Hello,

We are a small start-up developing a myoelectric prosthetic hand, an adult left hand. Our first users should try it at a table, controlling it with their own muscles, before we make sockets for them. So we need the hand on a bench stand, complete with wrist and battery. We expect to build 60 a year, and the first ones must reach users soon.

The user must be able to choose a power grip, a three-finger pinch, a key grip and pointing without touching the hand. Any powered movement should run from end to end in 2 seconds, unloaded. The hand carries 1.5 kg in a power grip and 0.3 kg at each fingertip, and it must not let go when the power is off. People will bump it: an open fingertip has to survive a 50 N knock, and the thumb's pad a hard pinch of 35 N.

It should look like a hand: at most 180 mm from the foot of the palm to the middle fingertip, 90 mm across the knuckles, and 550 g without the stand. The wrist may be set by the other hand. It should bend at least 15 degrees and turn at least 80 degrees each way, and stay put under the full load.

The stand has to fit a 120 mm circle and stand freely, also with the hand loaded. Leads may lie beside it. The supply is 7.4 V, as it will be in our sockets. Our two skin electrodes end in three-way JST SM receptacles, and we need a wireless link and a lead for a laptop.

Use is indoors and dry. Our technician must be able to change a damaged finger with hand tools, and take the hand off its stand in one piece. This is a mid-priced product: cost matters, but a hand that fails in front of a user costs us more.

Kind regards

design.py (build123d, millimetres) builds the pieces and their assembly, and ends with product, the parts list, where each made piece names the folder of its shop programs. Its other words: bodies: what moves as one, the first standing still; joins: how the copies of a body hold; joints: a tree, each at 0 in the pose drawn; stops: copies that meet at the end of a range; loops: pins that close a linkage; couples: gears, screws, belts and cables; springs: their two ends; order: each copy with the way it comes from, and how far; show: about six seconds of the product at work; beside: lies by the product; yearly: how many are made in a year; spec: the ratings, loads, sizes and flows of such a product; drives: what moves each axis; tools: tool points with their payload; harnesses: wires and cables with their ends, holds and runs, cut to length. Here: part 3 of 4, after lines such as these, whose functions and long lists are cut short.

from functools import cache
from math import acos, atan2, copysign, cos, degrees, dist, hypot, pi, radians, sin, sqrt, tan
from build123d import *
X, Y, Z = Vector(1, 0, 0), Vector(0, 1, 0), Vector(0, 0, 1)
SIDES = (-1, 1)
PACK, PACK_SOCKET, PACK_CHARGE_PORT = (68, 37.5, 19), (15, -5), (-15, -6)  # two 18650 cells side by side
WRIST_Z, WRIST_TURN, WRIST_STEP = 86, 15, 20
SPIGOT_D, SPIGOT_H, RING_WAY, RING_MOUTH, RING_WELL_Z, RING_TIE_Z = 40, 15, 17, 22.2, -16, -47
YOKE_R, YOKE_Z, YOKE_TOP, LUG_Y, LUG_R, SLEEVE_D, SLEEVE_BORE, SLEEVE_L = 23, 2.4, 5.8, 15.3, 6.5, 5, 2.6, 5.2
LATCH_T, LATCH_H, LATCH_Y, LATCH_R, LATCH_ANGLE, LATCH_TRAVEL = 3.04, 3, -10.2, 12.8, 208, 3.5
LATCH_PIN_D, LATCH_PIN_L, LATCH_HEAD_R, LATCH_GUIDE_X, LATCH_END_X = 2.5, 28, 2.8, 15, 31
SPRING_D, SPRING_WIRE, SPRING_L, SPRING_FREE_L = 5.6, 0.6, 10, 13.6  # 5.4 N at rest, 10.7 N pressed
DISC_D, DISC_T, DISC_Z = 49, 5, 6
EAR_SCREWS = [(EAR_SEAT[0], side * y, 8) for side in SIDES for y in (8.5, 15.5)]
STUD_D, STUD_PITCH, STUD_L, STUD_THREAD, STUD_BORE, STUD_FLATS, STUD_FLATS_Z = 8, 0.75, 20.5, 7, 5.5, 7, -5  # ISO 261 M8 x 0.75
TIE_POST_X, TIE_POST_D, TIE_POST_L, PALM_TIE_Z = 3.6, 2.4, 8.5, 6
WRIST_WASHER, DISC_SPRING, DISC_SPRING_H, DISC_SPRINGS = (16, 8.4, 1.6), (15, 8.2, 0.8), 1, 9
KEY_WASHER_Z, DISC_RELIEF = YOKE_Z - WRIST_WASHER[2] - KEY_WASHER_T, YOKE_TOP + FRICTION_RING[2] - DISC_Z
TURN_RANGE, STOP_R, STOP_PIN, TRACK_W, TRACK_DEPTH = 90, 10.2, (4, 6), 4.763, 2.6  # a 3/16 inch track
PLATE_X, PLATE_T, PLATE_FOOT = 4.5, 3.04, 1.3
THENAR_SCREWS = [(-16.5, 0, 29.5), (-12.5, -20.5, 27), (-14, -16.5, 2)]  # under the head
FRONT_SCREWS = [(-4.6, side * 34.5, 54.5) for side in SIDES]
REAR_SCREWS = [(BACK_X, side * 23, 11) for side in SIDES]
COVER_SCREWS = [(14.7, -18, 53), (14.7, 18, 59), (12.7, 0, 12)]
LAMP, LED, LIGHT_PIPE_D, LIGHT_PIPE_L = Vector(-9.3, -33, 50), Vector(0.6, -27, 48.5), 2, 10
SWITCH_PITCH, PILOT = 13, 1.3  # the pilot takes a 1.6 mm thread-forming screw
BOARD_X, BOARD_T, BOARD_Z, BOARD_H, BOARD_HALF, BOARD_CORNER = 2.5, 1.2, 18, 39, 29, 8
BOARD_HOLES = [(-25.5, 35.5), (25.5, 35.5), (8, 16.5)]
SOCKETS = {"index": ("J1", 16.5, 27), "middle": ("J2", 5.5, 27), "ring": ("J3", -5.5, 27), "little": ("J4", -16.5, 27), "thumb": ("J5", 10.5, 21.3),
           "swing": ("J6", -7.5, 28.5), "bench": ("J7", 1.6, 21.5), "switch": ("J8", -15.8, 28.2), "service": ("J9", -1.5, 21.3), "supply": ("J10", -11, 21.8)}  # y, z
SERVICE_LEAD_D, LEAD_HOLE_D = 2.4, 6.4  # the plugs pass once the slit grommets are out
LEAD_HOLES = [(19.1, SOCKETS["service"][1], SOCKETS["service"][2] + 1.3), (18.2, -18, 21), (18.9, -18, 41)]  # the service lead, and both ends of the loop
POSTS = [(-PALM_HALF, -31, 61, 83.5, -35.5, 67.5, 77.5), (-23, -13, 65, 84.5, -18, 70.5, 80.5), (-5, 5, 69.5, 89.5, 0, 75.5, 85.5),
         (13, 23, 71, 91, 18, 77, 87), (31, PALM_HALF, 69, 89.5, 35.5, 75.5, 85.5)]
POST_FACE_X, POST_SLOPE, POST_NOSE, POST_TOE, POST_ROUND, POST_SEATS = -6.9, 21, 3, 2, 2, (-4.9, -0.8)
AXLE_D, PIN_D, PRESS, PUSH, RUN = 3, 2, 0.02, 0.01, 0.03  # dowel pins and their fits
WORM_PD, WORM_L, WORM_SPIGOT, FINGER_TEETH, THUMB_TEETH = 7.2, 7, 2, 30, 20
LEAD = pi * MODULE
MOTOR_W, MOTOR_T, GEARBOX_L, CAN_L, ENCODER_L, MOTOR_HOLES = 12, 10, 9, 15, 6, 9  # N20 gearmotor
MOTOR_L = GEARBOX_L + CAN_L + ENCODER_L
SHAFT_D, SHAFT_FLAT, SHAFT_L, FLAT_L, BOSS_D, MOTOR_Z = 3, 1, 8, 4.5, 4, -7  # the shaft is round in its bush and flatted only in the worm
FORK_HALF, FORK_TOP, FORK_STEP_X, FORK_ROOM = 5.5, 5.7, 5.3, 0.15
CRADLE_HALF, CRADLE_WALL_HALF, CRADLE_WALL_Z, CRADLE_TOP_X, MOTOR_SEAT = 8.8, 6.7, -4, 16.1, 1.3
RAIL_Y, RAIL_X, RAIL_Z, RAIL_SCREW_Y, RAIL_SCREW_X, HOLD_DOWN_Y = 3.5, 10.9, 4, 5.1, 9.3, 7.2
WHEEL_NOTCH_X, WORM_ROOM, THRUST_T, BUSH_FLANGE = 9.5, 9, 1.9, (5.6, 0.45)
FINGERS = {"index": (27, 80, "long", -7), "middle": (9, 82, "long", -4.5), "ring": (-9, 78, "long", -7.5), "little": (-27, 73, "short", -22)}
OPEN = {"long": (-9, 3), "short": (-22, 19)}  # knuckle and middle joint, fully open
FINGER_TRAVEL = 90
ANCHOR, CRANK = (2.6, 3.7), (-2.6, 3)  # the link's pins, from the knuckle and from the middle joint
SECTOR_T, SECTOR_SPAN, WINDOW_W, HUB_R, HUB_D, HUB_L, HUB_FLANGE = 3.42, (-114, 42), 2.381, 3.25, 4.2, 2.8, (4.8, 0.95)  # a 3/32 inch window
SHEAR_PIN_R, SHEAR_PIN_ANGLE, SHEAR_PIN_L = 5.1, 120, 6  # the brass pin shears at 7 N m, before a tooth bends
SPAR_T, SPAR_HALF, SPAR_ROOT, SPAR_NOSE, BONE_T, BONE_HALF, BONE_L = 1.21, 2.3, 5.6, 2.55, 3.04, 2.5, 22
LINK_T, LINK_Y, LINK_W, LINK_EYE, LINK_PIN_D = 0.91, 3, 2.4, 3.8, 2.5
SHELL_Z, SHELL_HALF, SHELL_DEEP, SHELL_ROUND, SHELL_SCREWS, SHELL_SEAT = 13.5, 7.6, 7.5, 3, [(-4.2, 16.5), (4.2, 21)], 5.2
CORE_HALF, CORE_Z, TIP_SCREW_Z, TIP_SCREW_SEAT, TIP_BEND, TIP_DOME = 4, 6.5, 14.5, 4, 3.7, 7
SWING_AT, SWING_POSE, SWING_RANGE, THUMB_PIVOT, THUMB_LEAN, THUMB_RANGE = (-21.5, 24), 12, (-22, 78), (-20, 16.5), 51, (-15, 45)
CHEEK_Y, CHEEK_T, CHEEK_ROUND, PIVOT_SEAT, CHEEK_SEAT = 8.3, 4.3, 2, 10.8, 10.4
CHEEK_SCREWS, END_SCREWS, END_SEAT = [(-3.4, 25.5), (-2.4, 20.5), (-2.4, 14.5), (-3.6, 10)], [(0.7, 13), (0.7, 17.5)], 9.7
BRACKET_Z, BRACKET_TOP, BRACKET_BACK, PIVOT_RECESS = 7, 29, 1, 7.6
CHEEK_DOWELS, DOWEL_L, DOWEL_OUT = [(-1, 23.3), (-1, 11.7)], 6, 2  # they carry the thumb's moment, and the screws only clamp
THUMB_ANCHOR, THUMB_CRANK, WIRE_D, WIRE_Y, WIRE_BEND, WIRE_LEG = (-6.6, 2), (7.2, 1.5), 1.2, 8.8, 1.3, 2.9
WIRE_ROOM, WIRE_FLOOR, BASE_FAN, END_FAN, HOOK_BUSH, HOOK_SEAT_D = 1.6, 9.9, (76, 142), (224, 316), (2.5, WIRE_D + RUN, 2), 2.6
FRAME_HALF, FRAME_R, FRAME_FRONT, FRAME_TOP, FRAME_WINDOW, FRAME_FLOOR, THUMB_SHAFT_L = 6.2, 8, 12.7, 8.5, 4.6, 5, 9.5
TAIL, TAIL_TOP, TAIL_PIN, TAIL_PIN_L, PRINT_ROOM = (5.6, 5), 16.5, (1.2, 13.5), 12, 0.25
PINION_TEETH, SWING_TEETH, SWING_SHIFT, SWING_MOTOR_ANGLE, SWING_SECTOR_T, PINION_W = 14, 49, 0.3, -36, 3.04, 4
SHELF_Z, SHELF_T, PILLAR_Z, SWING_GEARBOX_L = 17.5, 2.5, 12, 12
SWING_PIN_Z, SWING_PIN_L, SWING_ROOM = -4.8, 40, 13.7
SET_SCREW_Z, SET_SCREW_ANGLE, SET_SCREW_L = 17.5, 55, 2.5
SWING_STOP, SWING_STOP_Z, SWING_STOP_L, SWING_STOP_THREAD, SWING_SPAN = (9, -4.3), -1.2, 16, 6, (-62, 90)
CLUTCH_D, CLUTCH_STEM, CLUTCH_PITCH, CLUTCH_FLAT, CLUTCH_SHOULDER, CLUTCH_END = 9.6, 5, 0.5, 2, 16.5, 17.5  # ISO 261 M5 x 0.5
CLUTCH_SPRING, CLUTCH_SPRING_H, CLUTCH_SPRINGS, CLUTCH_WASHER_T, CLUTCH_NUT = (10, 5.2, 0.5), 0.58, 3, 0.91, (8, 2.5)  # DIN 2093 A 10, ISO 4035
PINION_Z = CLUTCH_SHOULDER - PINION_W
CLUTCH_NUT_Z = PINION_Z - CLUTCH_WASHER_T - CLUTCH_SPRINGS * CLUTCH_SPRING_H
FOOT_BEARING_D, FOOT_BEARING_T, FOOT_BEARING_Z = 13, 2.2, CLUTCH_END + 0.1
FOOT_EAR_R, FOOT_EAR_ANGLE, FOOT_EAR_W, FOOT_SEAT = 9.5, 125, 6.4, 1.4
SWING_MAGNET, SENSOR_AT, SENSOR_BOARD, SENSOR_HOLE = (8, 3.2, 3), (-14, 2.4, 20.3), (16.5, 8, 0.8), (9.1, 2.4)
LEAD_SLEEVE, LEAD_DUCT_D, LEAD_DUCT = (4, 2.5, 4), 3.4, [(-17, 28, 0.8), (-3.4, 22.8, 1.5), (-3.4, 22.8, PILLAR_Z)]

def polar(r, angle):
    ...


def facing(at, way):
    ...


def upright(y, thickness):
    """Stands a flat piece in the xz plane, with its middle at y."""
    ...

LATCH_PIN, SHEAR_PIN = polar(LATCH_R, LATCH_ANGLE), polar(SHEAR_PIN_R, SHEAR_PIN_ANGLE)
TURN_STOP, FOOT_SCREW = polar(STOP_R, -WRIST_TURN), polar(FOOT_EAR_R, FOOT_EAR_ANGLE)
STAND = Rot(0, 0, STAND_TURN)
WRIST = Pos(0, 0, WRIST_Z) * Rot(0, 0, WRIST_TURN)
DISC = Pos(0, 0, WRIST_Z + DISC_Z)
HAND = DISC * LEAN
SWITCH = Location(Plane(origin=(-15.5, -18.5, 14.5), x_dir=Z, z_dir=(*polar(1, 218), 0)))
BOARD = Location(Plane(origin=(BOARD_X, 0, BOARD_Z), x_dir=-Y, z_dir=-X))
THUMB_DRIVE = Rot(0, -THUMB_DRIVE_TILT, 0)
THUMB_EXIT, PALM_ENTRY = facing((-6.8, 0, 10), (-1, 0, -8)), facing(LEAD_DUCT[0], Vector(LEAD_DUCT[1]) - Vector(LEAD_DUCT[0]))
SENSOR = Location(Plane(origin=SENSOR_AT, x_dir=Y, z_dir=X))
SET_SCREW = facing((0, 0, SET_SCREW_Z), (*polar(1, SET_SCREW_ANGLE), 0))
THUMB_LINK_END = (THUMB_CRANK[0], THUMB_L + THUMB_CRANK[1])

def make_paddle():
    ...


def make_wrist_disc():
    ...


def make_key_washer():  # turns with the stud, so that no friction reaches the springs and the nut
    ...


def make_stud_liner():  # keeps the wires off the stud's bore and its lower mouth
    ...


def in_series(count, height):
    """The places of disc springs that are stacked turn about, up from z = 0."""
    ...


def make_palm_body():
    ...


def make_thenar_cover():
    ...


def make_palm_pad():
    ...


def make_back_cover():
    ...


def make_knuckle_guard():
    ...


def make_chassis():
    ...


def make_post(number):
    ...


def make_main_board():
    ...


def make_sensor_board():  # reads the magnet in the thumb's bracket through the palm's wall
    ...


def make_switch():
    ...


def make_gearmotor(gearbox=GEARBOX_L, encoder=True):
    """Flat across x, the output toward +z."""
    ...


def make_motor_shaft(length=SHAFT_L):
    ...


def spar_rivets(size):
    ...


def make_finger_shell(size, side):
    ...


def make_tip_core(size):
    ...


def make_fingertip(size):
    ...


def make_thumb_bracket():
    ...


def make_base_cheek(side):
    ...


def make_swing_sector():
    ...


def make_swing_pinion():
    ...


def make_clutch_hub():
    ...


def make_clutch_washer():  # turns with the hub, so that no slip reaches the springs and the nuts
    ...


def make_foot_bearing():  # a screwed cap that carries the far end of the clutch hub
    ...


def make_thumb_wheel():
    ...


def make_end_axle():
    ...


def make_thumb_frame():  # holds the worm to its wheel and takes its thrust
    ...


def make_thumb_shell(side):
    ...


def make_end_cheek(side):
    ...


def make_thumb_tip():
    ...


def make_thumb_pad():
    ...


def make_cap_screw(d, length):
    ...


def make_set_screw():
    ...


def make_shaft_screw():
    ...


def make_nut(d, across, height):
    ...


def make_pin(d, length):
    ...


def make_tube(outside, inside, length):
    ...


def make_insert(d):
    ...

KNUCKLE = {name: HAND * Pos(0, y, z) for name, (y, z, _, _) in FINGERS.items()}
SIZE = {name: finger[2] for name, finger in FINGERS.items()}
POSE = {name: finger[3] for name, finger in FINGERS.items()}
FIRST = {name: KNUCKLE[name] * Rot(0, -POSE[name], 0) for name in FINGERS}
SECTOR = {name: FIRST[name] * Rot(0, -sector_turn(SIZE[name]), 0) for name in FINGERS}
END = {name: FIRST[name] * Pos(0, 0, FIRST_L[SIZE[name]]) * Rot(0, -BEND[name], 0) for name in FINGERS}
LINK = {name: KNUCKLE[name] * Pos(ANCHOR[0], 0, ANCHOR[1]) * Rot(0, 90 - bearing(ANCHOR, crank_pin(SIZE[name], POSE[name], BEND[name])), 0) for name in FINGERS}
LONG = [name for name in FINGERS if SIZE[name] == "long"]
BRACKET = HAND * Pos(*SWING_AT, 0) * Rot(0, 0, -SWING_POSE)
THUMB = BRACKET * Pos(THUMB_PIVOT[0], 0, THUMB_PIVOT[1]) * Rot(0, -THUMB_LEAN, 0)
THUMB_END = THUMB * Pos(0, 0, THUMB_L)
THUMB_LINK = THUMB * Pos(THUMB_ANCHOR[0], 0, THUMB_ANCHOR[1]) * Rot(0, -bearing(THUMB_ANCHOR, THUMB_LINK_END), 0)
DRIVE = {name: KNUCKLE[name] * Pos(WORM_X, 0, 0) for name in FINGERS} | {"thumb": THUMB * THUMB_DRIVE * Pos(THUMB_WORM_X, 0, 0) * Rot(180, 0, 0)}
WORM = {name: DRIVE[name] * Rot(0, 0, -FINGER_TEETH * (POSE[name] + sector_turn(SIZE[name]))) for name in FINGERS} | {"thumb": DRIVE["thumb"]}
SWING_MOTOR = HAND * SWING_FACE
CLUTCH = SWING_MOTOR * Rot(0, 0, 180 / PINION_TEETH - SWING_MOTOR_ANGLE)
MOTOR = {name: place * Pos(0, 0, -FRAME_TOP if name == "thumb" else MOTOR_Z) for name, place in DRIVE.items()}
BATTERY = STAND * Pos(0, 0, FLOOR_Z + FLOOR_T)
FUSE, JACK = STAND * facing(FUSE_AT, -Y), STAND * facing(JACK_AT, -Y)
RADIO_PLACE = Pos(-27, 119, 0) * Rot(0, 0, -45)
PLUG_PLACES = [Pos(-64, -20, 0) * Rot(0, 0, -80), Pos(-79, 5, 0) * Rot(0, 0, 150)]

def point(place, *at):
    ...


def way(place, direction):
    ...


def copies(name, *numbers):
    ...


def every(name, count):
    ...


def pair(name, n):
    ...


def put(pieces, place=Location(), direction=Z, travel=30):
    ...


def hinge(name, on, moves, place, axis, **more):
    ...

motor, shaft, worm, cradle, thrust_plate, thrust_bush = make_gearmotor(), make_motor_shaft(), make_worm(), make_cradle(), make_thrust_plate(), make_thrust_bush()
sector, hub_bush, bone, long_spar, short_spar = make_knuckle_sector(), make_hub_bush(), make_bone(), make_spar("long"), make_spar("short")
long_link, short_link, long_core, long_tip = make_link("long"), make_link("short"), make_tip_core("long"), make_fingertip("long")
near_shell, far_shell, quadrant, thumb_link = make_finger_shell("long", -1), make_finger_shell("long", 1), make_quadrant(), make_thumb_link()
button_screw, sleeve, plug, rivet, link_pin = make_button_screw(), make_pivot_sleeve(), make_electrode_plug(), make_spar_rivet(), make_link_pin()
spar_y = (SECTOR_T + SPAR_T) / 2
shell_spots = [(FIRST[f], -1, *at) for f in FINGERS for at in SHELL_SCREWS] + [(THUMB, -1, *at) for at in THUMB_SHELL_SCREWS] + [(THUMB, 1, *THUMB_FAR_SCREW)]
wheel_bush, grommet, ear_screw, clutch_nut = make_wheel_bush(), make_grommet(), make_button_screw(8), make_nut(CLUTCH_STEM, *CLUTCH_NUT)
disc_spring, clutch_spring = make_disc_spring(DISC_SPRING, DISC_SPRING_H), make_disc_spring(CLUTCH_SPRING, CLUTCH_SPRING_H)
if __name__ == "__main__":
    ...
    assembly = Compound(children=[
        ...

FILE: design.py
        WRIST * upright(0, LATCH_PIN_L) * Pos(LATCH_PIN) * make_pin(LATCH_PIN_D, LATCH_PIN_L),  # Latch pin-1
        WRIST * facing((LATCH_GUIDE_X, LATCH_Y, 0), X) * make_tube(SPRING_D, SPRING_D - 2 * SPRING_WIRE, SPRING_L),  # Latch spring-1
        WRIST * Pos(0, LATCH_Y, 0) * make_paddle(),  # Paddle-1
        DISC * make_wrist_disc(),  # Wrist disc-1
        DISC * make_stud_liner(),  # Stud liner-1
        WRIST * facing((0, 0, YOKE_Z), -Z) * make_tube(*WRIST_WASHER),  # Wrist washer-1
        DISC * Pos(0, 0, KEY_WASHER_Z - DISC_Z) * make_key_washer(),  # Key washer-1
        *[WRIST * facing((0, 0, KEY_WASHER_Z), -Z) * place * disc_spring for place in in_series(DISC_SPRINGS, DISC_SPRING_H)],  # Disc spring
        WRIST * facing((0, 0, KEY_WASHER_Z - DISC_SPRINGS * DISC_SPRING_H), -Z) * make_nut(STUD_D, 13, 4),  # Wrist nut-1
        *[HAND * facing(at, X) * ear_screw for at in EAR_SCREWS],  # Disc screw
        HAND * make_palm_body(),  # Palm body-1
        HAND * make_thenar_cover(),  # Thenar cover-1
        HAND * make_palm_pad(),  # Palm pad-1
        HAND * make_back_cover(),  # Back cover-1
        *[HAND * facing(at, X) * grommet for at in LEAD_HOLES],  # Grommet
        HAND * make_knuckle_guard(),  # Knuckle guard-1
        HAND * Location(Plane.YZ.offset(PLATE_X)) * make_chassis(),  # Chassis-1
        HAND * make_post(0),  # Post A-1
        HAND * make_post(1),  # Post B-1
        HAND * make_post(2),  # Post C-1
        HAND * make_post(3),  # Post D-1
        HAND * make_post(4),  # Post E-1
        *[HAND * facing((POST_SEATS[0], y, z), -X) * make_cap_screw(2, 12) for *_, y, z, _ in POSTS],  # Lower post screw
        *[HAND * facing((POST_SEATS[1], y, z), -X) * make_cap_screw(2, 8) for *_, y, _, z in POSTS],  # Upper post screw
        *[HAND * facing(at, -X) * make_cap_screw(2, 12) for at in FRONT_SCREWS],  # Front screw
        *[HAND * facing(at, X) * make_cap_screw(2, 8) for at in REAR_SCREWS],  # Rear screw
        *[HAND * facing((PLATE_X, y, z), X) * make_insert(2) for _, y, z in REAR_SCREWS],  # Rear insert
        *[HAND * facing(at, -X) * make_cap_screw(2, 6) for at in THENAR_SCREWS],  # Thenar screw
        *[HAND * facing((x + 1.5, y, z), -X) * make_insert(2) for x, y, z in THENAR_SCREWS],  # Thenar insert
        *[HAND * facing(at, X) * make_cap_screw(2, 10) for at in COVER_SCREWS[:2]],  # Upper cover screw
        HAND * facing(COVER_SCREWS[2], X) * make_cap_screw(2, 8),  # Lower cover screw-1
        HAND * BOARD * make_main_board(),  # Main board-1
        *[HAND * BOARD * facing((*at, 0), -Z) * make_tube(4, 2.2, PLATE_X - BOARD_X) for at in BOARD_HOLES],  # Board spacer
        *[HAND * BOARD * Pos(*at, BOARD_T) * make_cap_screw(2, 6) for at in BOARD_HOLES],  # Board screw
        HAND * facing(LAMP, LED - LAMP) * make_pin(LIGHT_PIPE_D, LIGHT_PIPE_L),  # Light pipe-1
        HAND * SWITCH * make_switch(),  # Main switch-1
        *[HAND * SWITCH * Pos(s * SWITCH_PITCH / 2, 0, 0.4) * make_cap_screw(1.6, 4) for s in SIDES],  # Switch screw
        *[MOTOR[f] * motor for f in FINGERS],  # Finger motor
        *[WORM[f] * Pos(0, 0, MOTOR_Z) * shaft for f in FINGERS],  # Finger shaft
        MOTOR["thumb"] * motor,  # Thumb motor-1
        MOTOR["thumb"] * make_motor_shaft(THUMB_SHAFT_L),  # Thumb shaft-1
        *[place * worm for place in WORM.values()],  # Worm
        *[place * Pos(0, 0, CRADLE_WALL_Z - WORM_SPIGOT * (name == "thumb")) * thrust_bush for name, place in DRIVE.items()],  # Thrust bush
        *[place * facing((0, 0, RAIL_Z), -Z) * thrust_bush for place in DRIVE.values()],  # Spigot bush
        *[KNUCKLE[f] * cradle for f in FINGERS],  # Cradle
        *[KNUCKLE[f] * Pos(0, 0, RAIL_Z) * thrust_plate for f in FINGERS],  # Thrust plate
        *[KNUCKLE[f] * Pos(RAIL_SCREW_X, s * RAIL_SCREW_Y, RAIL_Z + THRUST_T) * make_cap_screw(1.6, 5) for f in FINGERS for s in SIDES],  # Thrust screw
        *[KNUCKLE[f] * facing((RAIL_X, s * HOLD_DOWN_Y, 0), X) * make_cap_screw(1.6, 6) for f in FINGERS for s in SIDES],  # Cradle screw
        *[MOTOR[f] * Pos(0, s * MOTOR_HOLES / 2, MOTOR_SEAT) * make_cap_screw(1.6, 3) for f in FINGERS for s in SIDES],  # Motor screw
        *[KNUCKLE[f] * facing((0, -FORK_HALF, 0), Y) * make_pin(AXLE_D, 2 * FORK_HALF) for f in FINGERS],  # Knuckle axle
        *[LINK[f] * facing((0, -FORK_HALF, 0), Y) * make_pin(PIN_D, 2 * FORK_HALF) for f in FINGERS],  # Anchor pin
        *[SECTOR[f] * upright(0, SECTOR_T) * sector for f in FINGERS],  # Knuckle sector
        *[FIRST[f] * facing((0, s * (SECTOR_T / 2 + SPAR_T), 0), Y * -s) * hub_bush for f in FINGERS for s in SIDES],  # Hub bush

        *[SECTOR[f] * upright(0, SHEAR_PIN_L) * Pos(SHEAR_PIN) * make_pin(PIN_D, SHEAR_PIN_L) for f in FINGERS],  # Shear pin
        *[FIRST[f] * upright(0, 0) * Pos(at) * rivet for f in FINGERS for at in spar_rivets(SIZE[f])],  # Spar rivet
        *[FIRST[f] * upright(s * spar_y, SPAR_T) * long_spar for f in LONG for s in SIDES],  # Long spar
        *[FIRST["little"] * upright(s * spar_y, SPAR_T) * short_spar for s in SIDES],  # Short spar
        *[LINK[f] * upright(s * (LINK_Y + LINK_T / 2), LINK_T) * long_link for f in LONG for s in SIDES],  # Long link
        *[LINK["little"] * upright(s * (LINK_Y + LINK_T / 2), LINK_T) * short_link for s in SIDES],  # Short link
        *[FIRST[f] * near_shell for f in LONG],  # Long shell near
        *[FIRST[f] * far_shell for f in LONG],  # Long shell far
        FIRST["little"] * make_finger_shell("short", -1),  # Short shell near-1
        FIRST["little"] * make_finger_shell("short", 1),  # Short shell far-1
        *[place * facing((x, s * SHELL_SEAT, z), Y * s) * make_cap_screw(1.6, 10) for place, s, x, z in shell_spots],  # Shell screw
        *[END[f] * upright(0, BONE_T) * bone for f in FINGERS],  # Bone
        *[END[f] * facing((0, -6, 0), Y) * make_pin(PIN_D, 12) for f in FINGERS],  # Middle pin
        *[END[f] * upright(0, 0) * Pos(CRANK) * link_pin for f in FINGERS],  # Link pin
        *[END[f] * long_core for f in LONG],  # Long core
        END["little"] * make_tip_core("short"),  # Short core-1
        *[END[f] * long_tip for f in LONG],  # Long fingertip
        END["little"] * make_fingertip("short"),  # Short fingertip-1
        *[END[f] * facing((0, -TIP_SCREW_SEAT, TIP_SCREW_Z), -Y) * make_cap_screw(2, 6) for f in FINGERS],  # Tip screw
        SWING_MOTOR * make_gearmotor(SWING_GEARBOX_L, encoder=False),  # Swing motor-1
        CLUTCH * shaft,  # Swing shaft-1
        CLUTCH * make_clutch_hub(),  # Clutch hub-1
        *[CLUTCH * facing((0, 0, PINION_Z - CLUTCH_WASHER_T), -Z) * place * clutch_spring for place in in_series(CLUTCH_SPRINGS, CLUTCH_SPRING_H)],  # Clutch spring
        CLUTCH * Pos(0, 0, PINION_Z - CLUTCH_WASHER_T) * make_clutch_washer(),  # Clutch washer-1
        CLUTCH * Pos(0, 0, PINION_Z) * make_swing_pinion(),  # Swing pinion-1
        *[CLUTCH * facing((0, 0, CLUTCH_NUT_Z - k * CLUTCH_NUT[1]), -Z) * clutch_nut for k in range(2)],  # Clutch nut
        SWING_MOTOR * Pos(0, 0, FOOT_BEARING_Z) * make_foot_bearing(),  # Foot bearing-1
        SWING_MOTOR * Pos(*FOOT_SCREW, FOOT_BEARING_Z) * make_insert(2),  # Foot insert-1
        SWING_MOTOR * Pos(*FOOT_SCREW, FOOT_BEARING_Z + FOOT_SEAT) * make_cap_screw(2, 6),  # Foot screw-1
        HAND * SENSOR * make_sensor_board(),  # Sensor board-1
        HAND * SENSOR * Pos(*SENSOR_HOLE, SENSOR_BOARD[2]) * make_cap_screw(1.6, 4),  # Sensor screw-1
        *[SWING_MOTOR * Pos(0, s * MOTOR_HOLES / 2, SHELF_T) * make_cap_screw(1.6, 4) for s in SIDES],  # Swing motor screw
        HAND * Pos(SWING_AT) * Pos(*SWING_STOP, SWING_STOP_Z) * make_shaft_screw(),  # Swing stop pin-1
        BRACKET * Pos(0, 0, SWING_PIN_Z) * make_pin(AXLE_D, SWING_PIN_L),  # Swing pin-1
        BRACKET * Pos(0, 0, BRACKET_Z - SWING_SECTOR_T) * make_swing_sector(),  # Swing sector-1
        BRACKET * make_thumb_bracket(),  # Thumb bracket-1
        BRACKET * SET_SCREW * Pos(0, 0, AXLE_D / 2 + SET_SCREW_L) * make_set_screw(),  # Swing set screw-1
        BRACKET * facing((0, 0, BRACKET_TOP), -Z) * make_tube(*SWING_MAGNET),  # Swing magnet-1
        *[BRACKET * facing((x, s * (CHEEK_Y + DOWEL_OUT), z), Y * -s) * make_pin(PIN_D, DOWEL_L) for s in SIDES for x, z in CHEEK_DOWELS],  # Cheek dowel
        BRACKET * make_base_cheek(-1),  # Base cheek near-1
        BRACKET * make_base_cheek(1),  # Base cheek far-1
        *[BRACKET * facing((x, s * CHEEK_SEAT, z), Y * s) * make_cap_screw(1.6, 6) for s in SIDES for x, z in CHEEK_SCREWS],  # Base cheek screw
        THUMB * THUMB_DRIVE * upright(0, 0) * make_thumb_wheel(),  # Thumb wheel-1
        THUMB * THUMB_DRIVE * make_thumb_frame(),  # Thumb frame-1
        *[THUMB * facing((0, s * FRAME_HALF, 0), Y * -s) * wheel_bush for s in SIDES],  # Wheel bush
        DRIVE["thumb"] * facing((0, 0, -WORM_L / 2), -Z) * make_tube(6, SHAFT_D + 0.1, WORM_SPIGOT),  # Worm spacer-1
        THUMB * THUMB_DRIVE * upright(0, TAIL_PIN_L) * Pos(TAIL_PIN) * make_pin(AXLE_D, TAIL_PIN_L),  # Frame pin-1
        THUMB * make_thumb_shell(-1),  # Thumb shell near-1
        THUMB * make_thumb_shell(1),  # Thumb shell far-1
        *[THUMB_LINK * Rot(90 - 90 * s, 0, 0) * Pos(0, WIRE_Y, 0) * thumb_link for s in SIDES],  # Thumb link
        *[THUMB * facing((x, s * WIRE_FLOOR, z), Y * s) * make_tube(*HOOK_BUSH) for x, z in (THUMB_ANCHOR, THUMB_LINK_END) for s in SIDES],  # Hook bush
        *[place * make_tube(*LEAD_SLEEVE) for place in (THUMB * THUMB_EXIT * Pos(0, 0, -LEAD_SLEEVE[2] / 2), HAND * PALM_ENTRY)],  # Lead sleeve
        THUMB_END * upright(0, 0) * make_end_axle(),  # End axle-1
        THUMB_END * make_end_cheek(-1),  # End cheek near-1
        THUMB_END * make_end_cheek(1),  # End cheek far-1
        *[THUMB_END * facing((x, s * END_SEAT, z), Y * s) * make_cap_screw(1.6, 6) for s in SIDES for x, z in END_SCREWS],  # End cheek screw
        *[place * facing((0, s * PIVOT_SEAT, 0), Y * s) * make_tube(7, 3.2, 0.5) for place in (THUMB, THUMB_END) for s in SIDES],  # Pivot washer
        *[place * facing((0, s * (PIVOT_SEAT + 0.5), 0), Y * s) * button_screw for place in (THUMB, THUMB_END) for s in SIDES],  # Pivot screw
        THUMB_END * make_thumb_tip(),  # Thumb tip-1
        THUMB_END * make_thumb_pad(),  # Thumb pad-1
    ])

BLACK, WHITE, PALE = "#1c1b1d plastic", "#f0f0ec plastic", "#dcdddd rubber"
GEARBOXES = {"Finger": (100, SHAFT_L), "Thumb": (150, THUMB_SHAFT_L), "Swing": (1000, SHAFT_L)}
MOTOR_THREADS = [{"male": False, "d": 1.6, "pitch": 0.35, "from": [0, s * MOTOR_HOLES / 2, 0], "to": [0, s * MOTOR_HOLES / 2, -2.2]} for s in SIDES]
STANDARD = {
    "INSERT M3x4": ["Floor insert", "Ring insert"], "INSERT M2x4": ["Rear insert", "Thenar insert", "Foot insert"], "ISO4026 M2x2.5": ["Swing set screw"],
    "ISO7380 M3x6": ["Floor screw", "Pivot screw"], "ISO7089 M3": ["Pivot washer"], "ISO4762 M3x16": ["Ring screw"], "ISO7380 M3x8": ["Disc screw"],
    "ISO4762 M2.5x8": ["Wrist pivot screw"], "ISO4762 M2x12": ["Lower post screw", "Front screw"], "ISO4762 M2x10": ["Upper cover screw"],
    "ISO4762 M2x8": ["Upper post screw", "Rear screw", "Lower cover screw"], "ISO4762 M2x6": ["Thenar screw", "Board screw", "Tip screw", "Foot screw"],
    "ISO4762 M1.6x6": ["Cradle screw", "Base cheek screw"], "ISO4762 M1.6x5": ["Thrust screw"], "ISO4762 M1.6x4": ["Swing motor screw"], "ISO4762 M1.6x3": ["Motor screw"],
    "ISO7089 M8": ["Wrist washer"], "ISO4035 M8x0.75": ["Wrist nut"], "ISO4035 M5x0.5": ["Clutch nut"], "JACK 5.5x2.1": ["Charge socket"],
    "ISO2338 3x12": ["Frame pin"], "ISO2338 3x10": ["Quadrant pin"], "ISO2338 2x12": ["Middle pin"], "ISO2338 2x6": ["Cheek dowel"],
    "ISO2338 3x40": ["Swing pin"], "ISO2338 4x6": ["Turn stop pin"],
}
MADE = {
    ("PETG", "#141314 plastic"): ["Cone", "Cone floor"],
    ("PA12", WHITE): ["Wrist ring"],
    ("acetal (POM)", WHITE): ["Friction ring"],
    ("PA12", "#b9bcbf plastic"): ["Paddle"],
    ("PA12", "#c9cacd paint"): ["Knuckle guard"],
    ("PA12", BLACK): ["Palm body", "Thenar cover", "Back cover", "Long shell near", "Long shell far", "Short shell near", "Short shell far", "Long core", "Short core",
                      "Thumb shell near", "Thumb shell far", "End cheek near", "End cheek far", "Thumb tip"],
    ("silicone", PALE): ["Long fingertip", "Short fingertip"],
    ("rubber NBR", PALE): ["Thumb pad"],
    ("rubber NBR", "#b4b5b8 rubber"): ["Palm pad"],
    ("aluminium 6061-T6", "aluminium"): ["Post A", "Post B", "Post C", "Post D", "Post E"],
    ("aluminium 7075-T6", "#f0f0ec paint"): ["Yoke"],
    ("aluminium 7075-T6", "aluminium"): ["Chassis"],
    ("aluminium 7075-T6", "black anodised"): ["Wrist disc", "Cradle", "Bone", "Thumb bracket", "Thumb frame", "Base cheek near", "Base cheek far", "Swing sector"],
    ("stainless spring steel 301", "black oxide"): ["Long spar", "Short spar"],
    ("stainless spring steel 301", "stainless steel"): ["Quadrant", "Long link", "Short link", "Thumb link", "Thrust plate", "Clutch washer"],
    ("stainless steel 304", "stainless steel"): ["Latch", "Latch spring", "Spar rivet"],
    ("stainless steel 303", "stainless steel"): ["Wheel bush", "End axle", "Clutch hub"],
    ("case-hardening steel 16MnCr5", "steel"): ["Worm"],
    ("alloy steel 42CrMo4", "blackened steel"): ["Link pin"],
    ("phosphor bronze", "bronze"): ["Hub bush", "Pivot sleeve", "Key washer", "Foot bearing", "Swing pinion", "Thumb wheel"],
    ("phosphor bronze", "black oxide"): ["Knuckle sector"],
    ("FR4", "green plastic"): ["Main board", "Sensor board"],
}
pieces = {name: {"folder": name.lower().replace(" ", "_"), "material": material, "finish": finish} for (material, finish), names in MADE.items() for name in names}
pieces |= {name: {"bought": standard} for standard, names in STANDARD.items() for name in names}
pieces |= {name: {"bought": f"thread-forming screw for plastics 1.6 x {length}, socket head", "finish": "steel", "material": "steel", "grams": 0.15,
                  "threads": [{"male": True, "d": 1.6, "pitch": -0.64, "from": [0, 0, 0], "to": [0, 0, -length]}]}
           for name, length in (("Shell screw", 10), ("End cheek screw", 6), ("Switch screw", 4), ("Sensor screw", 4))}
pieces["Wrist disc"]["threads"] = [{"male": True, "d": STUD_D, "pitch": STUD_PITCH, "from": [0, 0, STUD_THREAD - STUD_L], "to": [0, 0, -STUD_L]}]
pieces["Clutch hub"]["threads"] = [{"male": True, "d": CLUTCH_STEM, "pitch": CLUTCH_PITCH, "from": [0, 0, SHAFT_L - FLAT_L], "to": [0, 0, CLUTCH_NUT_Z + 1.2]}]
pieces["Spar rivet"]["set"] = True
pieces |= {name: {"bought": f"panel nut M{d} x 1", "finish": "steel", "material": "steel", "grams": grams,
                  "threads": [{"male": False, "d": d, "pitch": 1, "from": [0, 0, 0], "to": [0, 0, d / 4]}]} for name, d, grams in (("Fuse nut", 12, 2), ("Socket nut", 8, 0.6))}
for name, (ratio, length) in GEARBOXES.items():
    encoder = "" if name == "Swing" else " with magnetic encoder"
    unit = {"bought": f"N20 gear motor 7.4 V {ratio}:1{encoder}, 3 x {length} D shaft", "finish": "steel", "material": "steel"}
    pieces |= {f"{name} motor": unit | {"grams": 10.3, "threads": MOTOR_THREADS}, f"{name} shaft": unit | {"grams": round(0.05 * (length + 2), 2)}}
pieces |= {
    **{name: {"bought": "sintered bronze flanged bush 3 x 4 x 2", "finish": "bronze", "material": "sintered bronze", "grams": 0.1} for name in ("Thrust bush", "Spigot bush")},
    "Worm spacer": {"bought": "steel spacer 3.1 x 6 x 2", "finish": "steel", "material": "steel", "grams": 0.3},
    "Hook bush": {"bought": "bronze clock bush 1.23 x 2.5 x 2", "finish": "bronze", "material": "phosphor bronze", "grams": 0.07},
    "Shear pin": {"bought": "brass dowel pin 2 x 6", "finish": "brass", "material": "brass C360", "grams": 0.16},
    "Clutch spring": {"bought": "disc spring washer 10 x 5.2 x 0.5, free height 0.75", "finish": "blackened steel", "material": "spring steel", "grams": 0.22},
    "Swing magnet": {"bought": "NdFeB ring magnet 8 x 3.2 x 3, magnetised across its diameter, epoxy coated", "finish": "black paint", "material": "steel", "grams": 0.95},
    "Stud liner": {"bought": "flared PTFE sleeve 5.6 x 5 x 26.5", "finish": WHITE, "material": "PTFE", "grams": 0.29},
    "Fuse holder": {"bought": "panel fuse holder 5 x 20 with slow fuse 6.3 A", "finish": BLACK, "material": "PA6", "grams": 6,
                    "threads": [{"male": True, "d": 12, "pitch": 1, "from": [0, 0, 0], "to": [0, 0, -11]}]},
    "Board spacer": {"bought": "nylon spacer 2.2 x 4 x 2", "finish": WHITE, "material": "PA6", "grams": 0.02},
    "Light pipe": {"bought": "acrylic light pipe 2 x 10", "finish": "clear", "material": "acrylic", "grams": 0.04},
    "Disc spring": {"bought": "disc spring washer 15 x 8.2 x 0.8, free height 1.2", "finish": "blackened steel", "material": "spring steel", "grams": 0.8},
    "Latch pin": {"bought": "hardened dowel pin 2.5 m6 x 28, DIN 6325", "finish": "steel", "material": "bearing steel 100Cr6", "grams": 1.1},
    "Knuckle axle": {"bought": "hardened dowel pin 3 m6 x 11, DIN 6325", "finish": "steel", "material": "bearing steel 100Cr6", "grams": 0.6},
    "Anchor pin": {"bought": "hardened dowel pin 2 m6 x 11, DIN 6325", "finish": "steel", "material": "bearing steel 100Cr6", "grams": 0.27},
    "Swing stop pin": {"bought": "slotted headless shaft screw M3 x 16, thread 6 long", "finish": "steel", "material": "steel", "grams": 0.8,
                       "threads": [{"male": True, "d": AXLE_D, "pitch": -0.5, "from": [0, 0, SWING_STOP_L - SWING_STOP_THREAD], "to": [0, 0, SWING_STOP_L]}]},  # it forms its thread in the nylon, which locks it
    "Grommet": {"bought": "slit rubber grommet for a 6.4 hole, bore 2", "finish": "black rubber", "material": "rubber", "grams": 0.17},
    "Lead sleeve": {"bought": "neoprene cable sleeve 4 x 2.5 x 4", "finish": "black rubber", "material": "rubber", "grams": 0.04},
    "Main switch": {"bought": "miniature slide switch 24 V 0.5 A, flange mount", "finish": BLACK, "material": "PA6", "grams": 0.6},
    "Battery": {"bought": "Li-ion battery pack 2S 18650 7.4 V 2600 mAh 7 A with protection, balancer and thermistor on its own board, XT30 and charge port", "finish": "blue plastic", "material": "steel", "grams": 98},
    "Radio module": {"bought": "Bluetooth serial module 3.3 V 40 mA", "finish": "#2f86c4 plastic", "material": "FR4", "grams": 4},
    "Electrode plug": {"bought": "JST SM 3-way plug housing", "finish": BLACK, "material": "PA6", "grams": 0.8},
}

posts = [f"Post {letter}-1" for letter in "ABCDE"]
cheeks = [f"{joint} cheek {side}-1" for joint in ("Base", "End") for side in ("near", "far")]
clutch = ["Clutch hub-1", "Swing pinion-1", "Clutch washer-1", *every("Clutch spring", CLUTCH_SPRINGS), *every("Clutch nut", 2)]
bodies = {
    "stand": ["Cone-1"],
    "yoke": ["Yoke-1", "Latch spring-1", "Wrist washer-1", "Turn stop pin-1", "Friction ring-1"],
    "latch": ["Latch-1", "Latch pin-1", "Paddle-1"],
    "palm": [*posts, *(copy for count, names in {
        1: ("Wrist disc", "Stud liner", "Key washer", "Wrist nut", "Palm body", "Thenar cover", "Palm pad", "Back cover", "Knuckle guard", "Chassis", "Main board",
            "Light pipe", "Main switch", "Swing motor", "Swing stop pin", "Foot bearing", "Foot insert", "Foot screw", "Sensor board", "Sensor screw", "Lower cover screw"),
        2: ("Front screw", "Rear screw", "Rear insert", "Upper cover screw", "Switch screw", "Swing motor screw"),
        3: ("Thenar screw", "Thenar insert", "Board spacer", "Board screw", "Grommet"),
        4: ("Disc screw", "Finger motor", "Thrust bush", "Spigot bush", "Cradle", "Thrust plate", "Knuckle axle", "Anchor pin"),
        5: ("Lower post screw", "Upper post screw"),
        8: ("Thrust screw", "Cradle screw", "Motor screw"),
        DISC_SPRINGS: ("Disc spring",)}.items() for name in names for copy in every(name, count)), "Lead sleeve-2"],
    "swing pinion": ["Swing shaft-1", *clutch],
    "thumb bracket": ["Thumb bracket-1", "Swing sector-1", "Base cheek near-1", "Base cheek far-1", "Thumb wheel-1", *every("Base cheek screw", 8),
                      "Swing pin-1", "Swing set screw-1", "Swing magnet-1", *every("Cheek dowel", 4),
                      *pair("Pivot washer", 1), *pair("Pivot screw", 1), *pair("Hook bush", 1)],
    "thumb": ["Thumb shell near-1", "Thumb shell far-1", "Thumb motor-1", "Thumb frame-1", "Frame pin-1", "Thrust bush-5", "Spigot bush-5", *every("Wheel bush", 2),
              *copies("Shell screw", 9, 10, 11), "Lead sleeve-1"],
    "thumb worm": ["Thumb shaft-1", "Worm-5", "Worm spacer-1"],
    "thumb end": ["Thumb tip-1", "Thumb pad-1", "End cheek near-1", "End cheek far-1", "End axle-1", *every("End cheek screw", 4),
                  *pair("Pivot washer", 2), *pair("Pivot screw", 2), *pair("Hook bush", 2)],
    "thumb link near": ["Thumb link-1"],
    "thumb link far": ["Thumb link-2"],
}
joints = [
    hinge("wrist flexion", "stand", "yoke", WRIST, -Y, range=[-WRIST_STEP, WRIST_STEP], after={"wrist latch": LATCH_TRAVEL}, holds_by=["Latch pin-1", "Quadrant-1"]),
    {"name": "wrist latch", "type": "slide", "on": "yoke", "moves": "latch", "at": point(WRIST, 0, LATCH_Y, 0), "axis": way(WRIST, -X), "range": [0, LATCH_TRAVEL]},
    hinge("wrist turn", "yoke", "palm", DISC, Z, range=[-TURN_RANGE, TURN_RANGE], holds_by=["Friction ring-1", "Wrist disc-1"]),
    hinge("thumb swing", "palm", "thumb bracket", BRACKET * Pos(0, 0, THUMB_PIVOT[1]), -Z, range=SWING_RANGE),
    hinge("swing pinion", "palm", "swing pinion", SWING_MOTOR, Z),
    hinge("thumb", "thumb bracket", "thumb", THUMB, Y, range=THUMB_RANGE),
    hinge("thumb worm", "thumb", "thumb worm", DRIVE["thumb"], Z),
    hinge("thumb end", "thumb", "thumb end", THUMB_END, Y),
    *(hinge(f"thumb link {name}", "thumb bracket", f"thumb link {name}", THUMB_LINK * Pos(0, s * PIVOT_SEAT, 0), Y) for name, s in zip(("near", "far"), SIDES)),
]
loops = [{"between": [f"thumb link {name}", "thumb end"], "at": point(THUMB_END, THUMB_CRANK[0], s * PIVOT_SEAT, THUMB_CRANK[1]), "axis": way(THUMB, Y)}
         for name, s in zip(("near", "far"), SIDES)]
couples = [{"follows": "swing pinion", "drive": "thumb swing", "ratio": -SWING_TEETH / PINION_TEETH, "between": ["Swing pinion-1", "Swing sector-1"]},
           {"follows": "thumb worm", "drive": "thumb", "ratio": THUMB_TEETH, "between": ["Worm-5", "Thumb wheel-1"]}]
# Gearmotors, as N m rated, N m at the bridge's 1 A limit and rpm free: 100:1 gives 0.04, 0.105 and 380; 150:1 gives 0.06, 0.16 and 255.
# A greased worm with its thrust faces passes 35% and locks itself: each finger presses with 11 N, so 23 N on the locked thumb in the tripod grip.
# The swing's 1000:1 gives 0.1 N m, 0.2 N m at its bridge's 0.4 A limit, and 38 rpm. A load cannot turn it back: the thumb stays until its clutch slips at 0.9 N m.
# The swing's angle is read at the bracket, after the clutch, so that a slip loses nothing.
drives = [{"joint": "thumb swing", "by": ["Swing motor-1", "Swing shaft-1"], "rated": 0.32, "peak": 0.63, "speed": 65},
          {"joint": "thumb", "by": ["Thumb motor-1", "Thumb shaft-1"], "rated": 0.42, "peak": 1.1, "speed": 76}]
# Screws in metal, and the wrist nut once it is set, take removable threadlocker, which is not listed as a join
joins = [
    # The knurled inserts are set with heat
    *([insert, host, "press"] for name, count, host in (("Floor insert", 4, "Cone-1"), ("Ring insert", 2, "Wrist ring-1"), ("Foot insert", 1, "Palm body-1"),
                                                        ("Rear insert", 2, "Palm body-1"), ("Thenar insert", 3, "Palm body-1"))
      for insert in every(name, count)),
    *([copy, "Wrist ring-1", "glue"] for copy in every("Quadrant", 2) + every("Quadrant pin", 2)),  # bedded in epoxy
    ["Latch pin-1", "Latch-1", "press"], ["Turn stop pin-1", "Yoke-1", "press"], ["Stud liner-1", "Wrist disc-1", "press"],
    *([copy, "Thumb bracket-1", "press"] for copy in every("Cheek dowel", 4)),
    *([copy, "Thumb frame-1", "press"] for copy in ("Thrust bush-5", "Spigot bush-5", *every("Wheel bush", 2))),
    *([f"Hook bush-{k}", cheek, "glue"] for k, cheek in enumerate(cheeks, 1)),
    ["Paddle-1", "Latch-1", "glue"], ["Palm pad-1", "Palm body-1", "glue"], ["Thumb pad-1", "Thumb tip-1", "glue"], ["Light pipe-1", "Palm body-1", "glue"],
    ["Lead sleeve-1", "Thumb shell far-1", "glue"], ["Lead sleeve-2", "Palm body-1", "glue"], ["Swing magnet-1", "Thumb bracket-1", "glue"],
    *([copy, "Back cover-1", "snap"] for copy in every("Grommet", 3)),
]
stops = [{"joint": joint, "at": at, "between": between} for joint, ends, between in (
    ("wrist latch", [0], ["Latch pin-1", "Quadrant-1"]), ("wrist latch", [LATCH_TRAVEL], ["Paddle-1", "Yoke-1"]),
    ("wrist flexion", [-WRIST_STEP], ["Yoke-1", "Quadrant-1"]), ("wrist flexion", [WRIST_STEP], ["Latch pin-1", "Quadrant-1"]),
    ("wrist turn", [-TURN_RANGE, TURN_RANGE], ["Wrist disc-1", "Turn stop pin-1"]),
    ("thumb swing", SWING_RANGE, ["Swing sector-1", "Swing stop pin-1"]), ("thumb", THUMB_RANGE, ["Thumb shell near-1", "Base cheek near-1"])) for at in ends]
order = [{"group": cheek[:-2].lower(), "steps": [put([cheek]), put([f"Hook bush-{k}"], THUMB, Y if k % 2 else -Y)]} for k, cheek in enumerate(cheeks, 1)]

for n, f in enumerate(FINGERS, 1):
    size, k = SIZE[f].capitalize(), n if f in LONG else 1
    spars, links, (near, far) = pair(f"{size} spar", k), pair(f"{size} link", k), (f"{size} shell {half}-{k}" for half in ("near", "far"))
    wheel, bone_copy, core, tip, carrier = f"Knuckle sector-{n}", f"Bone-{n}", f"{size} core-{k}", f"{size} fingertip-{k}", f"Cradle-{n}"
    hubs, rivets, pins = pair("Hub bush", n), pair("Spar rivet", n), [f"Knuckle axle-{n}", f"Anchor pin-{n}"]
    bodies |= {f: [wheel, *hubs, *spars, *rivets, near, far, f"Shear pin-{n}", f"Middle pin-{n}", *pair("Shell screw", n)],
               f"{f} end": [tip, core, bone_copy, f"Tip screw-{n}"],
               f"{f} link": [*links, f"Link pin-{n}"],
               f"{f} worm": [f"Finger shaft-{n}", f"Worm-{n}"]}
    opening = OPEN[SIZE[f]][0] - POSE[f]
    joints += [hinge(f, "palm", f, KNUCKLE[f], -Y, range=[opening, opening + FINGER_TRAVEL]), hinge(f"{f} end", f, f"{f} end", END[f], -Y),
               hinge(f"{f} link", "palm", f"{f} link", LINK[f], -Y), hinge(f"{f} worm", "palm", f"{f} worm", DRIVE[f], Z)]
    loops.append({"between": [f"{f} link", f"{f} end"], "at": point(END[f], CRANK[0], 0, CRANK[1]), "axis": way(HAND, Y)})
    couples.append({"follows": f"{f} worm", "drive": f, "ratio": -FINGER_TEETH, "between": [f"Worm-{n}", wheel]})
    drives.append({"joint": f, "by": [f"Finger motor-{n}", f"Finger shaft-{n}"], "rated": 0.42, "peak": 1.1, "speed": 76})
    stops += [{"joint": f, "at": at, "between": [wheel, pins[1]]} for at in (opening, opening + FINGER_TRAVEL)]
    joins += [[f"Shear pin-{n}", wheel, "press"], [f"Spigot bush-{n}", f"Thrust plate-{n}", "press"], *([copy, carrier, "press"] for copy in (f"Thrust bush-{n}", *pins)),
              *([hub, spar, "press"] for hub, spar in zip(hubs, spars)), *([copy, spar, "stake"] for copy in rivets for spar in spars),
              *([f"Link pin-{n}", link, "press"] for link in links)]
    order += [
        {"group": f, "steps": [
            put(spars[:1]), put(hubs[:1], HAND, -Y), put([wheel, *rivets], HAND, Y), put(spars[1:], HAND, Y), put([hubs[1], f"Shear pin-{n}"], HAND, Y),
            put([bone_copy], END[f]), put([f"Middle pin-{n}", f"Link pin-{n}"], HAND, Y), put(links[:1], HAND, -Y), put(links[1:], HAND, Y),
            put([near], HAND, -Y), put([far], HAND, Y), put(pair("Shell screw", n), HAND, -Y),
            put([core], END[f]), put([tip], END[f], Z, 40), put([f"Tip screw-{n}"], HAND, -Y)]},
        {"group": f"{f} plate", "steps": [put([f"Thrust plate-{n}"]), put([f"Spigot bush-{n}"], HAND, -Z)]},
        {"group": f"{f} unit", "steps": [
            put([carrier]), put([f"Thrust bush-{n}"], HAND), put([f"Finger motor-{n}", f"Finger shaft-{n}"], HAND, -Z), put(pair("Motor screw", n), HAND),
            put([f"Worm-{n}"], HAND), put([f"@{f} plate"], HAND), put(pair("Thrust screw", n), HAND),
            put([f"@{f}"], HAND, -X), put(pins, HAND, Y)]},  # both pins are pressed flush
    ]

order += [
    {"group": "thumb drive", "steps": [
        put(["Thumb frame-1"]), *({"put": [copy], "path": [way(DRIVE["thumb"], Z * lift), way(DRIVE["thumb"], X * 20)]}
                                  for copy, lift in (("Thrust bush-5", WORM_SPIGOT), ("Spigot bush-5", -WORM_SPIGOT))),
        put(["Wheel bush-1"], THUMB, -Y), put(["Thumb wheel-1"], THUMB, Y), put(["Wheel bush-2"], THUMB, Y),
        {"put": ["Worm-5"], "path": [way(DRIVE["thumb"], Z * -WORM_SPIGOT), way(DRIVE["thumb"], X * 20)], "lead": LEAD, "at": point(DRIVE["thumb"])},
        put(["Worm spacer-1"], DRIVE["thumb"], X), put(["Thumb motor-1", "Thumb shaft-1"], DRIVE["thumb"], -Z)]},
    {"group": "clutch", "steps": [put([copy], CLUTCH, -Z) for copy in clutch]},
    {"group": "bracket", "steps": [put(["Thumb bracket-1"]), put(["Swing magnet-1"], BRACKET), *(put(pair("Cheek dowel", k), BRACKET, Y * s) for k, s in enumerate(SIDES, 1))]},
    {"group": "thumb", "steps": [
        put(["Thumb shell far-1"]), put(["@thumb drive"], THUMB, -Y), put(["Frame pin-1", "Lead sleeve-1"], THUMB, -Y), put(["Thumb shell near-1"], THUMB, -Y),
        put(pair("Shell screw", 5), THUMB, -Y), put(["Shell screw-11", "End axle-1"], THUMB, Y),
        put(["Thumb link-2"], THUMB, Y), put(["@base cheek far", "@end cheek far"], THUMB, Y), put(["@bracket", "Thumb tip-1"], THUMB, -Y),
        put(["Thumb link-1"], THUMB, -Y), put(["@base cheek near", "@end cheek near"], THUMB, -Y),
        *(put(group, THUMB, Y * s) for k, s in enumerate(SIDES) for group in (
            copies("Base cheek screw", *range(4 * k + 1, 4 * k + 5)) + pair("End cheek screw", k + 1),
            copies("Pivot washer", k + 1, k + 3), copies("Pivot screw", k + 1, k + 3))),
        put(["Thumb pad-1"], THUMB, X), put(["Swing sector-1"], HAND, -Z)]},
    {"group": "palm body", "steps": [
        put(["Palm body-1"]), put(["Foot insert-1"], HAND, -Z), put(every("Rear insert", 2), HAND, X), put(every("Thenar insert", 3), HAND, -X),
        put(["Sensor board-1"], HAND, X), put(["Sensor screw-1"], HAND, X), {"put": ["Swing motor-1", "Swing shaft-1"], "path": [way(HAND, Z * 0.8), way(HAND, X * 30)]},
        put(every("Swing motor screw", 2), HAND, -Z), put(["@clutch"], HAND, -Z),
        put(["Foot bearing-1"], HAND, -Z), put(["Foot screw-1"], HAND, -Z), put(["Lead sleeve-2"], HAND * PALM_ENTRY, -Z),
        put(["Main switch-1"], HAND * SWITCH), put(every("Switch screw", 2), HAND * SWITCH),
        put(["@thumb"], HAND, Vector(*polar(-1, SWING_MOTOR_ANGLE)), 50), put(["Swing pin-1", "Swing stop pin-1"], HAND, -Z, 50), put(["Palm pad-1"], HAND, -X),
        put(["Swing set screw-1"], BRACKET * SET_SCREW), put(["Light pipe-1"], HAND, (LAMP - LED).normalized())]},
    {"group": "back", "steps": [put(["Knuckle guard-1"]), put(["Back cover-1"], HAND, X)]},
    {"group": "yoke", "steps": [put(["Yoke-1"]), put(["Turn stop pin-1"]), put(["Latch-1"], WRIST, -X, 60), put(["Latch pin-1"], WRIST, Y, 40),
                                put(["Latch spring-1"], WRIST, X), put(["Paddle-1"], WRIST, X)]},
    {"group": "wrist", "steps": [  # its nut is set on the bench, before any wire is drawn through
        put(["Wrist disc-1"]), put(["Stud liner-1"]),
        *(put([copy], DISC, -Z) for copy in ("Friction ring-1", "@yoke", "Wrist washer-1", "Key washer-1", *every("Disc spring", DISC_SPRINGS), "Wrist nut-1"))]},
    {"group": "hand", "steps": [
        put(["Chassis-1"]), put(posts, HAND, -X), put(every("Lower post screw", 5) + every("Upper post screw", 5), HAND, -X),
        put([f"@{f} unit" for f in FINGERS], HAND, X), put(every("Cradle screw", 8), HAND, X),
        put(every("Board spacer", 3), HAND, -X), put(["Main board-1"], HAND, -X), put(every("Board screw", 3), HAND, -X),
        put(["@palm body"], HAND, -X, 50), put(every("Front screw", 2), HAND, -X), put(every("Rear screw", 2), HAND, X),
        put(["@wrist"], HAND, -Z), put(every("Disc screw", 4), HAND, X)]},
    {"group": "ring", "steps": [put(["Wrist ring-1"]), *(put([f"Ring insert-{k}"], STAND, X * s) for k, s in enumerate(SIDES, 1)), put(every("Quadrant", 2)),
                                *(put([f"Quadrant pin-{k}"], WRIST, Y * s) for k, s in enumerate(SIDES, 1))]},
    {"group": "hand and wrist", "steps": [
        put(["@hand"]), {"put": ["@ring"], "path": [way(WRIST, Vector(1.2, 0, -4)), [0, 0, -30]],
                         "aside": {copy: way(WRIST, X * -LATCH_TRAVEL) for copy in bodies["latch"]}},  # with the paddle held in
        *(put([f"{name}-{k}"], WRIST, Y * s) for name in ("Pivot sleeve", "Wrist pivot screw") for k, s in enumerate(SIDES, 1))]},
    put(["Cone-1"]), put(every("Floor insert", 4), STAND, -Z), put(["Fuse holder-1", "Charge socket-1"], FUSE, Z, 40),
    put(["Fuse nut-1", "Socket nut-1"], FUSE, -Z), put(["@hand and wrist"], travel=40),
    *(put([f"Ring screw-{k}"], STAND, X * s) for k, s in enumerate(SIDES, 1)),
    put(["Radio module-1", *every("Electrode plug", 2)]), put(["Battery-1"], STAND, -Z, 40),
    put(["Cone floor-1"], STAND, -Z), put(every("Floor screw", 4), STAND, -Z),
    put(["Thenar cover-1"], HAND, -X), put(every("Thenar screw", 3), HAND, -X),
    {"put": ["@back"], "path": [way(HAND, X * 1.2), way(DISC, X * 7), way(DISC, (X + Z) * 20)]},
    put(every("Upper cover screw", 2) + ["Lower cover screw-1"], HAND, X), put(every("Grommet", 3), HAND, X),
]

# Rails: the battery gives 7.4 V, trips at 7 A and has a 6.3 A slow fuse beside it; an 8.4 V 1 A charger plugs into the cone and feeds the pack's own charge port.
# Two transistors back to back switch the board and block a reversed supply. They feed three double bridges (1 A a digit and 0.4 A for the swing: 5.5 A in all at most),
# the electrodes (100 mA fuse) and the 3.3 V step-down converter (150 mA: controller, five encoders, swing sensor, radio). The slide switch cuts all of it, and the gearing then holds the grip.
# The controller reads the supply through a divider: under 6.6 V the lamp flashes and the hand only opens.
# Index and middle: bridge U3, leads to J1 and J2. Ring and little: U4, J3 and J4. Thumb and swing: U2, J5 and J6. Each lead also carries its motor's encoder, and J6 the swing sensor.
# Radio and both electrodes: J7. Battery: J10. Both go through the wrist to one plug pair in the cone, where hand and stand part. Switch: J8. Programming lead: J9.


def socket(name, **more):
    return {"board": "Main board-1", "ref": SOCKETS[name][0], **more}


def end(copy, by, place, at, out, row, **more):
    return {"on": copy, "by": by, "at": point(place, *at), "out": way(place, out), "row": way(place, row), **more}


def hold(place, at, along, **how):
    return {"at": point(place, *at), "along": way(place, Vector(along).normalized()), **how}


def motor_wires(n, power="motor"):
    cores = [(f"M{n}A", "red"), (f"M{n}B", "black"), ("+3V3", "blue"), (f"ENC{n}A", "yellow"), (f"ENC{n}B", "white"), ("GND", "black")]
    return [[net, f"board.{pin}", f"{power if pin < 3 else 'motor'}.{pin}", f"AWG30 silicone {colour}", 0.45 if pin < 3 else 0.01]
            for pin, (net, colour) in enumerate(cores, 1)]


def harness(name, after, ends, runs, **more):
    return {"name": name, "after": after, "ends": ends, "runs": runs, **more}


def tail_leads(n, finger):
    return {"board": socket(finger, keyed="numbered; its socket lies under its own motor"), "motor": end(f"Finger motor-{n}", "lead", MOTOR[finger], (0, 0, -MOTOR_L), -Z, Y, pitch=1)}


LEAD_L = {"index": 22, "middle": 21, "ring": 16, "little": 17}
LOOP_PLUG = (27, -23, 32)
RADIO_CORES = [("+3V3", "red"), ("GND", "black"), ("RADIO_TX", "red"), ("RADIO_RX", "blue")]
SKIN_WIRES = [("VEMG", "plug.5", "skin1.1", "red"), ("GND", "plug.6", "skin1.2", "black"), ("EMG1", "plug.7", "skin1.3", "yellow"), ("EMG2", "plug.8", "skin2.3", "yellow"),
              ("VEMG", "skin1.1", "skin2.1", "red"), ("GND", "skin1.2", "skin2.2", "black")]
WRIST_PLUG = (-1, 30, 38)
harnesses = [
    *(harness(f"{f} lead", "Main board-1", tail_leads(n, f), [["board", LEAD_L[f], "motor"]], wires=motor_wires(n)) for n, f in enumerate(LONG, 1)),
    harness("little lead", "Main board-1", tail_leads(4, "little") | {"loop": end("Back cover-1", "PicoBlade 2", HAND, LOOP_PLUG, -Z, Y, mates="little loop.loop", after="Back cover-1")},
            [["board", LEAD_L["little"], "motor"], ["board", 29, point(HAND, *LEAD_HOLES[1]), "loop"]], wires=motor_wires(4, "loop")),

    harness("little loop", "Main board-1", {"loop": end("Back cover-1", "PicoBlade 2", HAND, LOOP_PLUG, Z, Y, mates="little lead.loop", after="Back cover-1"),
                            "motor": end("Finger motor-4", "lead", MOTOR["little"], (0, MOTOR_W / 2, 2.5 - MOTOR_L), Y, Z, pitch=1)},
            [["motor", 22, point(HAND, *LEAD_HOLES[2]), "loop"]],
            wires=[[net, f"loop.{pin}", f"motor.{pin}", *rest] for pin, (net, _, _, *rest) in enumerate(motor_wires(4)[:2], 1)]),
    harness("thumb lead", "@palm body", {"board": socket("thumb", fitted_in_place=True, keyed="numbered; only the thumb's lead reaches it"),
                                         "motor": end("Thumb motor-1", "lead", MOTOR["thumb"], (-MOTOR_T / 2, 0, 5 - MOTOR_L), -X, Y, pitch=0.85)},
            [["motor", 27, point(THUMB, -5.8, 0, 27), "heel"],
             {"via": ["heel", 54, point(THUMB, -10, 0, 0), point(BRACKET, -19, 3, 4.5), point(HAND, -25, 31.5, 0.8), "palm"], "cover": "braid"},
             ["palm", 23.5, point(HAND, -4.8, 23.3, 2.9), "duct"],
             {"via": ["duct", 34, point(HAND, -0.5, 21, 16.6), point(HAND, 6, 17.5, 18.2), point(HAND, 13, 15.5, 19.5), "board"], "cover": "braid"}],  # guards it at the chassis' edge
            holds={"heel": hold(THUMB * THUMB_EXIT, (0, 0, 0), Z, by="Lead sleeve-1"), "palm": hold(HAND * PALM_ENTRY, (0, 0, LEAD_SLEEVE[2] / 2), Z, by="Lead sleeve-2"),
                   "duct": hold(HAND, LEAD_DUCT[-1], Z)},
            wires=motor_wires(5)),
    harness("swing lead", "@palm body", {"board": socket("swing"), "sensor": {"board": "Sensor board-1", "ref": "J1", "after": "Sensor screw-1"},
                                         "motor": end("Swing motor-1", "lead", SWING_MOTOR, (0, MOTOR_W / 2, 2 - SWING_GEARBOX_L - CAN_L), Y, Z, pitch=0.85)},
            [["motor", 30, point(HAND, -6.5, -1, 43), point(HAND, -11, -7, 35), "board"], ["sensor", 24, "board"]],
            wires=motor_wires(6)[:2] + [[net, start, f"sensor.{pin}", *rest] for pin, (net, start, _, *rest) in enumerate(motor_wires(6)[2:], 1)]),
    harness("switch lead", "@palm body", {"board": socket("switch"), "switch": end("Main switch-1", "lead", HAND * SWITCH, (0, 0, -4.5), -Z, X, pitch=2)},
            [["switch", 37, point(HAND, -8, -10, 15), point(HAND, -14, -7, 21), point(HAND, -12, -13, 27), "board"]],
            wires=[["GATE", "board.1", "switch.1", "AWG30 silicone white", 0.001], ["GND", "board.2", "switch.2", "AWG30 silicone black", 0.001]]),
    harness("wrist", "@ring", {"supply": socket("supply", by="screw", out=way(HAND, -Z), after="Main board-1"), "bench": socket("bench", after="Main board-1"),
                               "plug": end("Cone-1", "Micro-Fit 2x5", STAND, WRIST_PLUG, -X, Y, mates="stand.plug", fitted_in_place=True, after="Radio module-1")},
            [["supply", 20, "palm"], ["bench", 12, "palm", 67, "ring", 58, point(STAND, -10, 5, 28.5), point(STAND, -22, 17, 33), "plug"]],
            holds={"palm": hold(DISC, (0, 0, DISC_T + PALM_TIE_Z), -Z, tie="Palm body-1", after="@palm body"), "ring": hold(WRIST, (0, 0, RING_TIE_Z), -Z, tie="Wrist ring-1")},
            wires=[["VBAT", "supply.2", "plug.10", "AWG20 PTFE red", 2.9], ["GND", "supply.1", "plug.9", "AWG20 PTFE black", 2.9],
                   *([net, f"bench.{pin}", f"plug.{pin}", f"AWG30 PTFE {colour}", 0.04] for pin, (net, *_, colour) in enumerate(RADIO_CORES + SKIN_WIRES[:4], 1))]),
    harness("stand", "Radio module-1", {"plug": end("Cone-1", "Micro-Fit 2x5", STAND, WRIST_PLUG, X, Y, mates="wrist.plug"),
                                        "battery": end("Battery-1", "XT30", BATTERY, (*PACK_SOCKET, PACK[2] + 6), Z, Y),  # XT30: 1 is minus, 2 is plus
                                        "fuse": end("Fuse holder-1", "solder", FUSE, (0, 0, -26), -Z, X, pitch=5),
                                        "radio": end("Radio module-1", "JST PH 4", RADIO_PLACE, (0, 0, 4), -X, Y),
                                        **{f"skin{n}": end(f"Electrode plug-{n}", "JST SM 3", place, (0, 0, 3.2), -X, Y, drawn=f"Electrode plug-{n}")
                                           for n, place in enumerate(PLUG_PLACES, 1)}},
            [["plug", 32, point(STAND, 16, 24, 41), "branch", 20, "battery"], ["branch", 38, point(STAND, 8, -5, 46), "fuse"],
             ["plug", 68, point(STAND, 24, 21, 33), point(STAND, 37, 9, 26), point(STAND, 42, 7, 16), "foot"],
             ["foot", 186, [-74, 34, 3], [-91, 62, 3], [-80, 105, 3], [-50, 132, 3], "radio"], ["foot", 46, "skin1"], ["foot", 40, "skin2"]],
            holds={"branch": hold(STAND, (15, 8, 48), -Y), "foot": hold(STAND, (52, 6, 9), X, by="glue", on="Cone-1")},
            wires=[["PACK", "battery.2", "fuse.1", "AWG20 PTFE red", 2.9], ["VBAT", "fuse.2", "plug.10", "AWG20 PTFE red", 2.9], ["GND", "battery.1", "plug.9", "AWG20 PTFE black", 2.9],
                   *([net, f"plug.{pin}", f"radio.{pin}", f"AWG30 silicone {colour}", 0.04] for pin, (net, colour) in enumerate(RADIO_CORES, 1)),
                   *([*wire, f"AWG28 PTFE {colour}", 0.01] for *wire, colour in SKIN_WIRES)]),
    harness("charge lead", "Socket nut-1", {"socket": end("Charge socket-1", "solder", JACK, (0, 0, -13), -Z, X, pitch=3),  # the centre pin, 1, is plus
                                            "pack": end("Battery-1", "JST XH 2", BATTERY, (*PACK_CHARGE_PORT, PACK[2] + 6), Z, Y)},
            [["socket", 60, point(STAND, -10, -27, 20), point(STAND, -17, -22, 36), point(STAND, -16, -12, 42), "pack"]],
            wires=[["CHARGE", "socket.1", "pack.2", "AWG24 silicone red", 1], ["CHARGE_RETURN", "socket.2", "pack.1", "AWG24 silicone black", 1]]),
    harness("service lead", "Radio module-1", {"board": socket("service"), "laptop": {"by": "open", "at": [250, 10, 2], "out": [-1, 0, 0]}},
            [["board", 11.5, "cover", 310, [120, 0, 85], "laptop"]], holds={"cover": hold(HAND, LEAD_HOLES[0], X, by="Grommet-1", after="Grommet-1")},
            cables=[{"kind": "4x0.05 flex cable black", "d": SERVICE_LEAD_D, "from": "board", "to": "laptop",
                     "cores": [[net, str(pin), str(pin), colour, 0.01]
                               for pin, (net, colour) in enumerate((("+3V3", "red"), ("SWDIO", "white"), ("SWCLK", "green"), ("GND", "black")), 1)]}]),
]

SHOW_AXES = (*FINGERS, "thumb", "thumb swing", "wrist turn", "wrist flexion", "wrist latch")
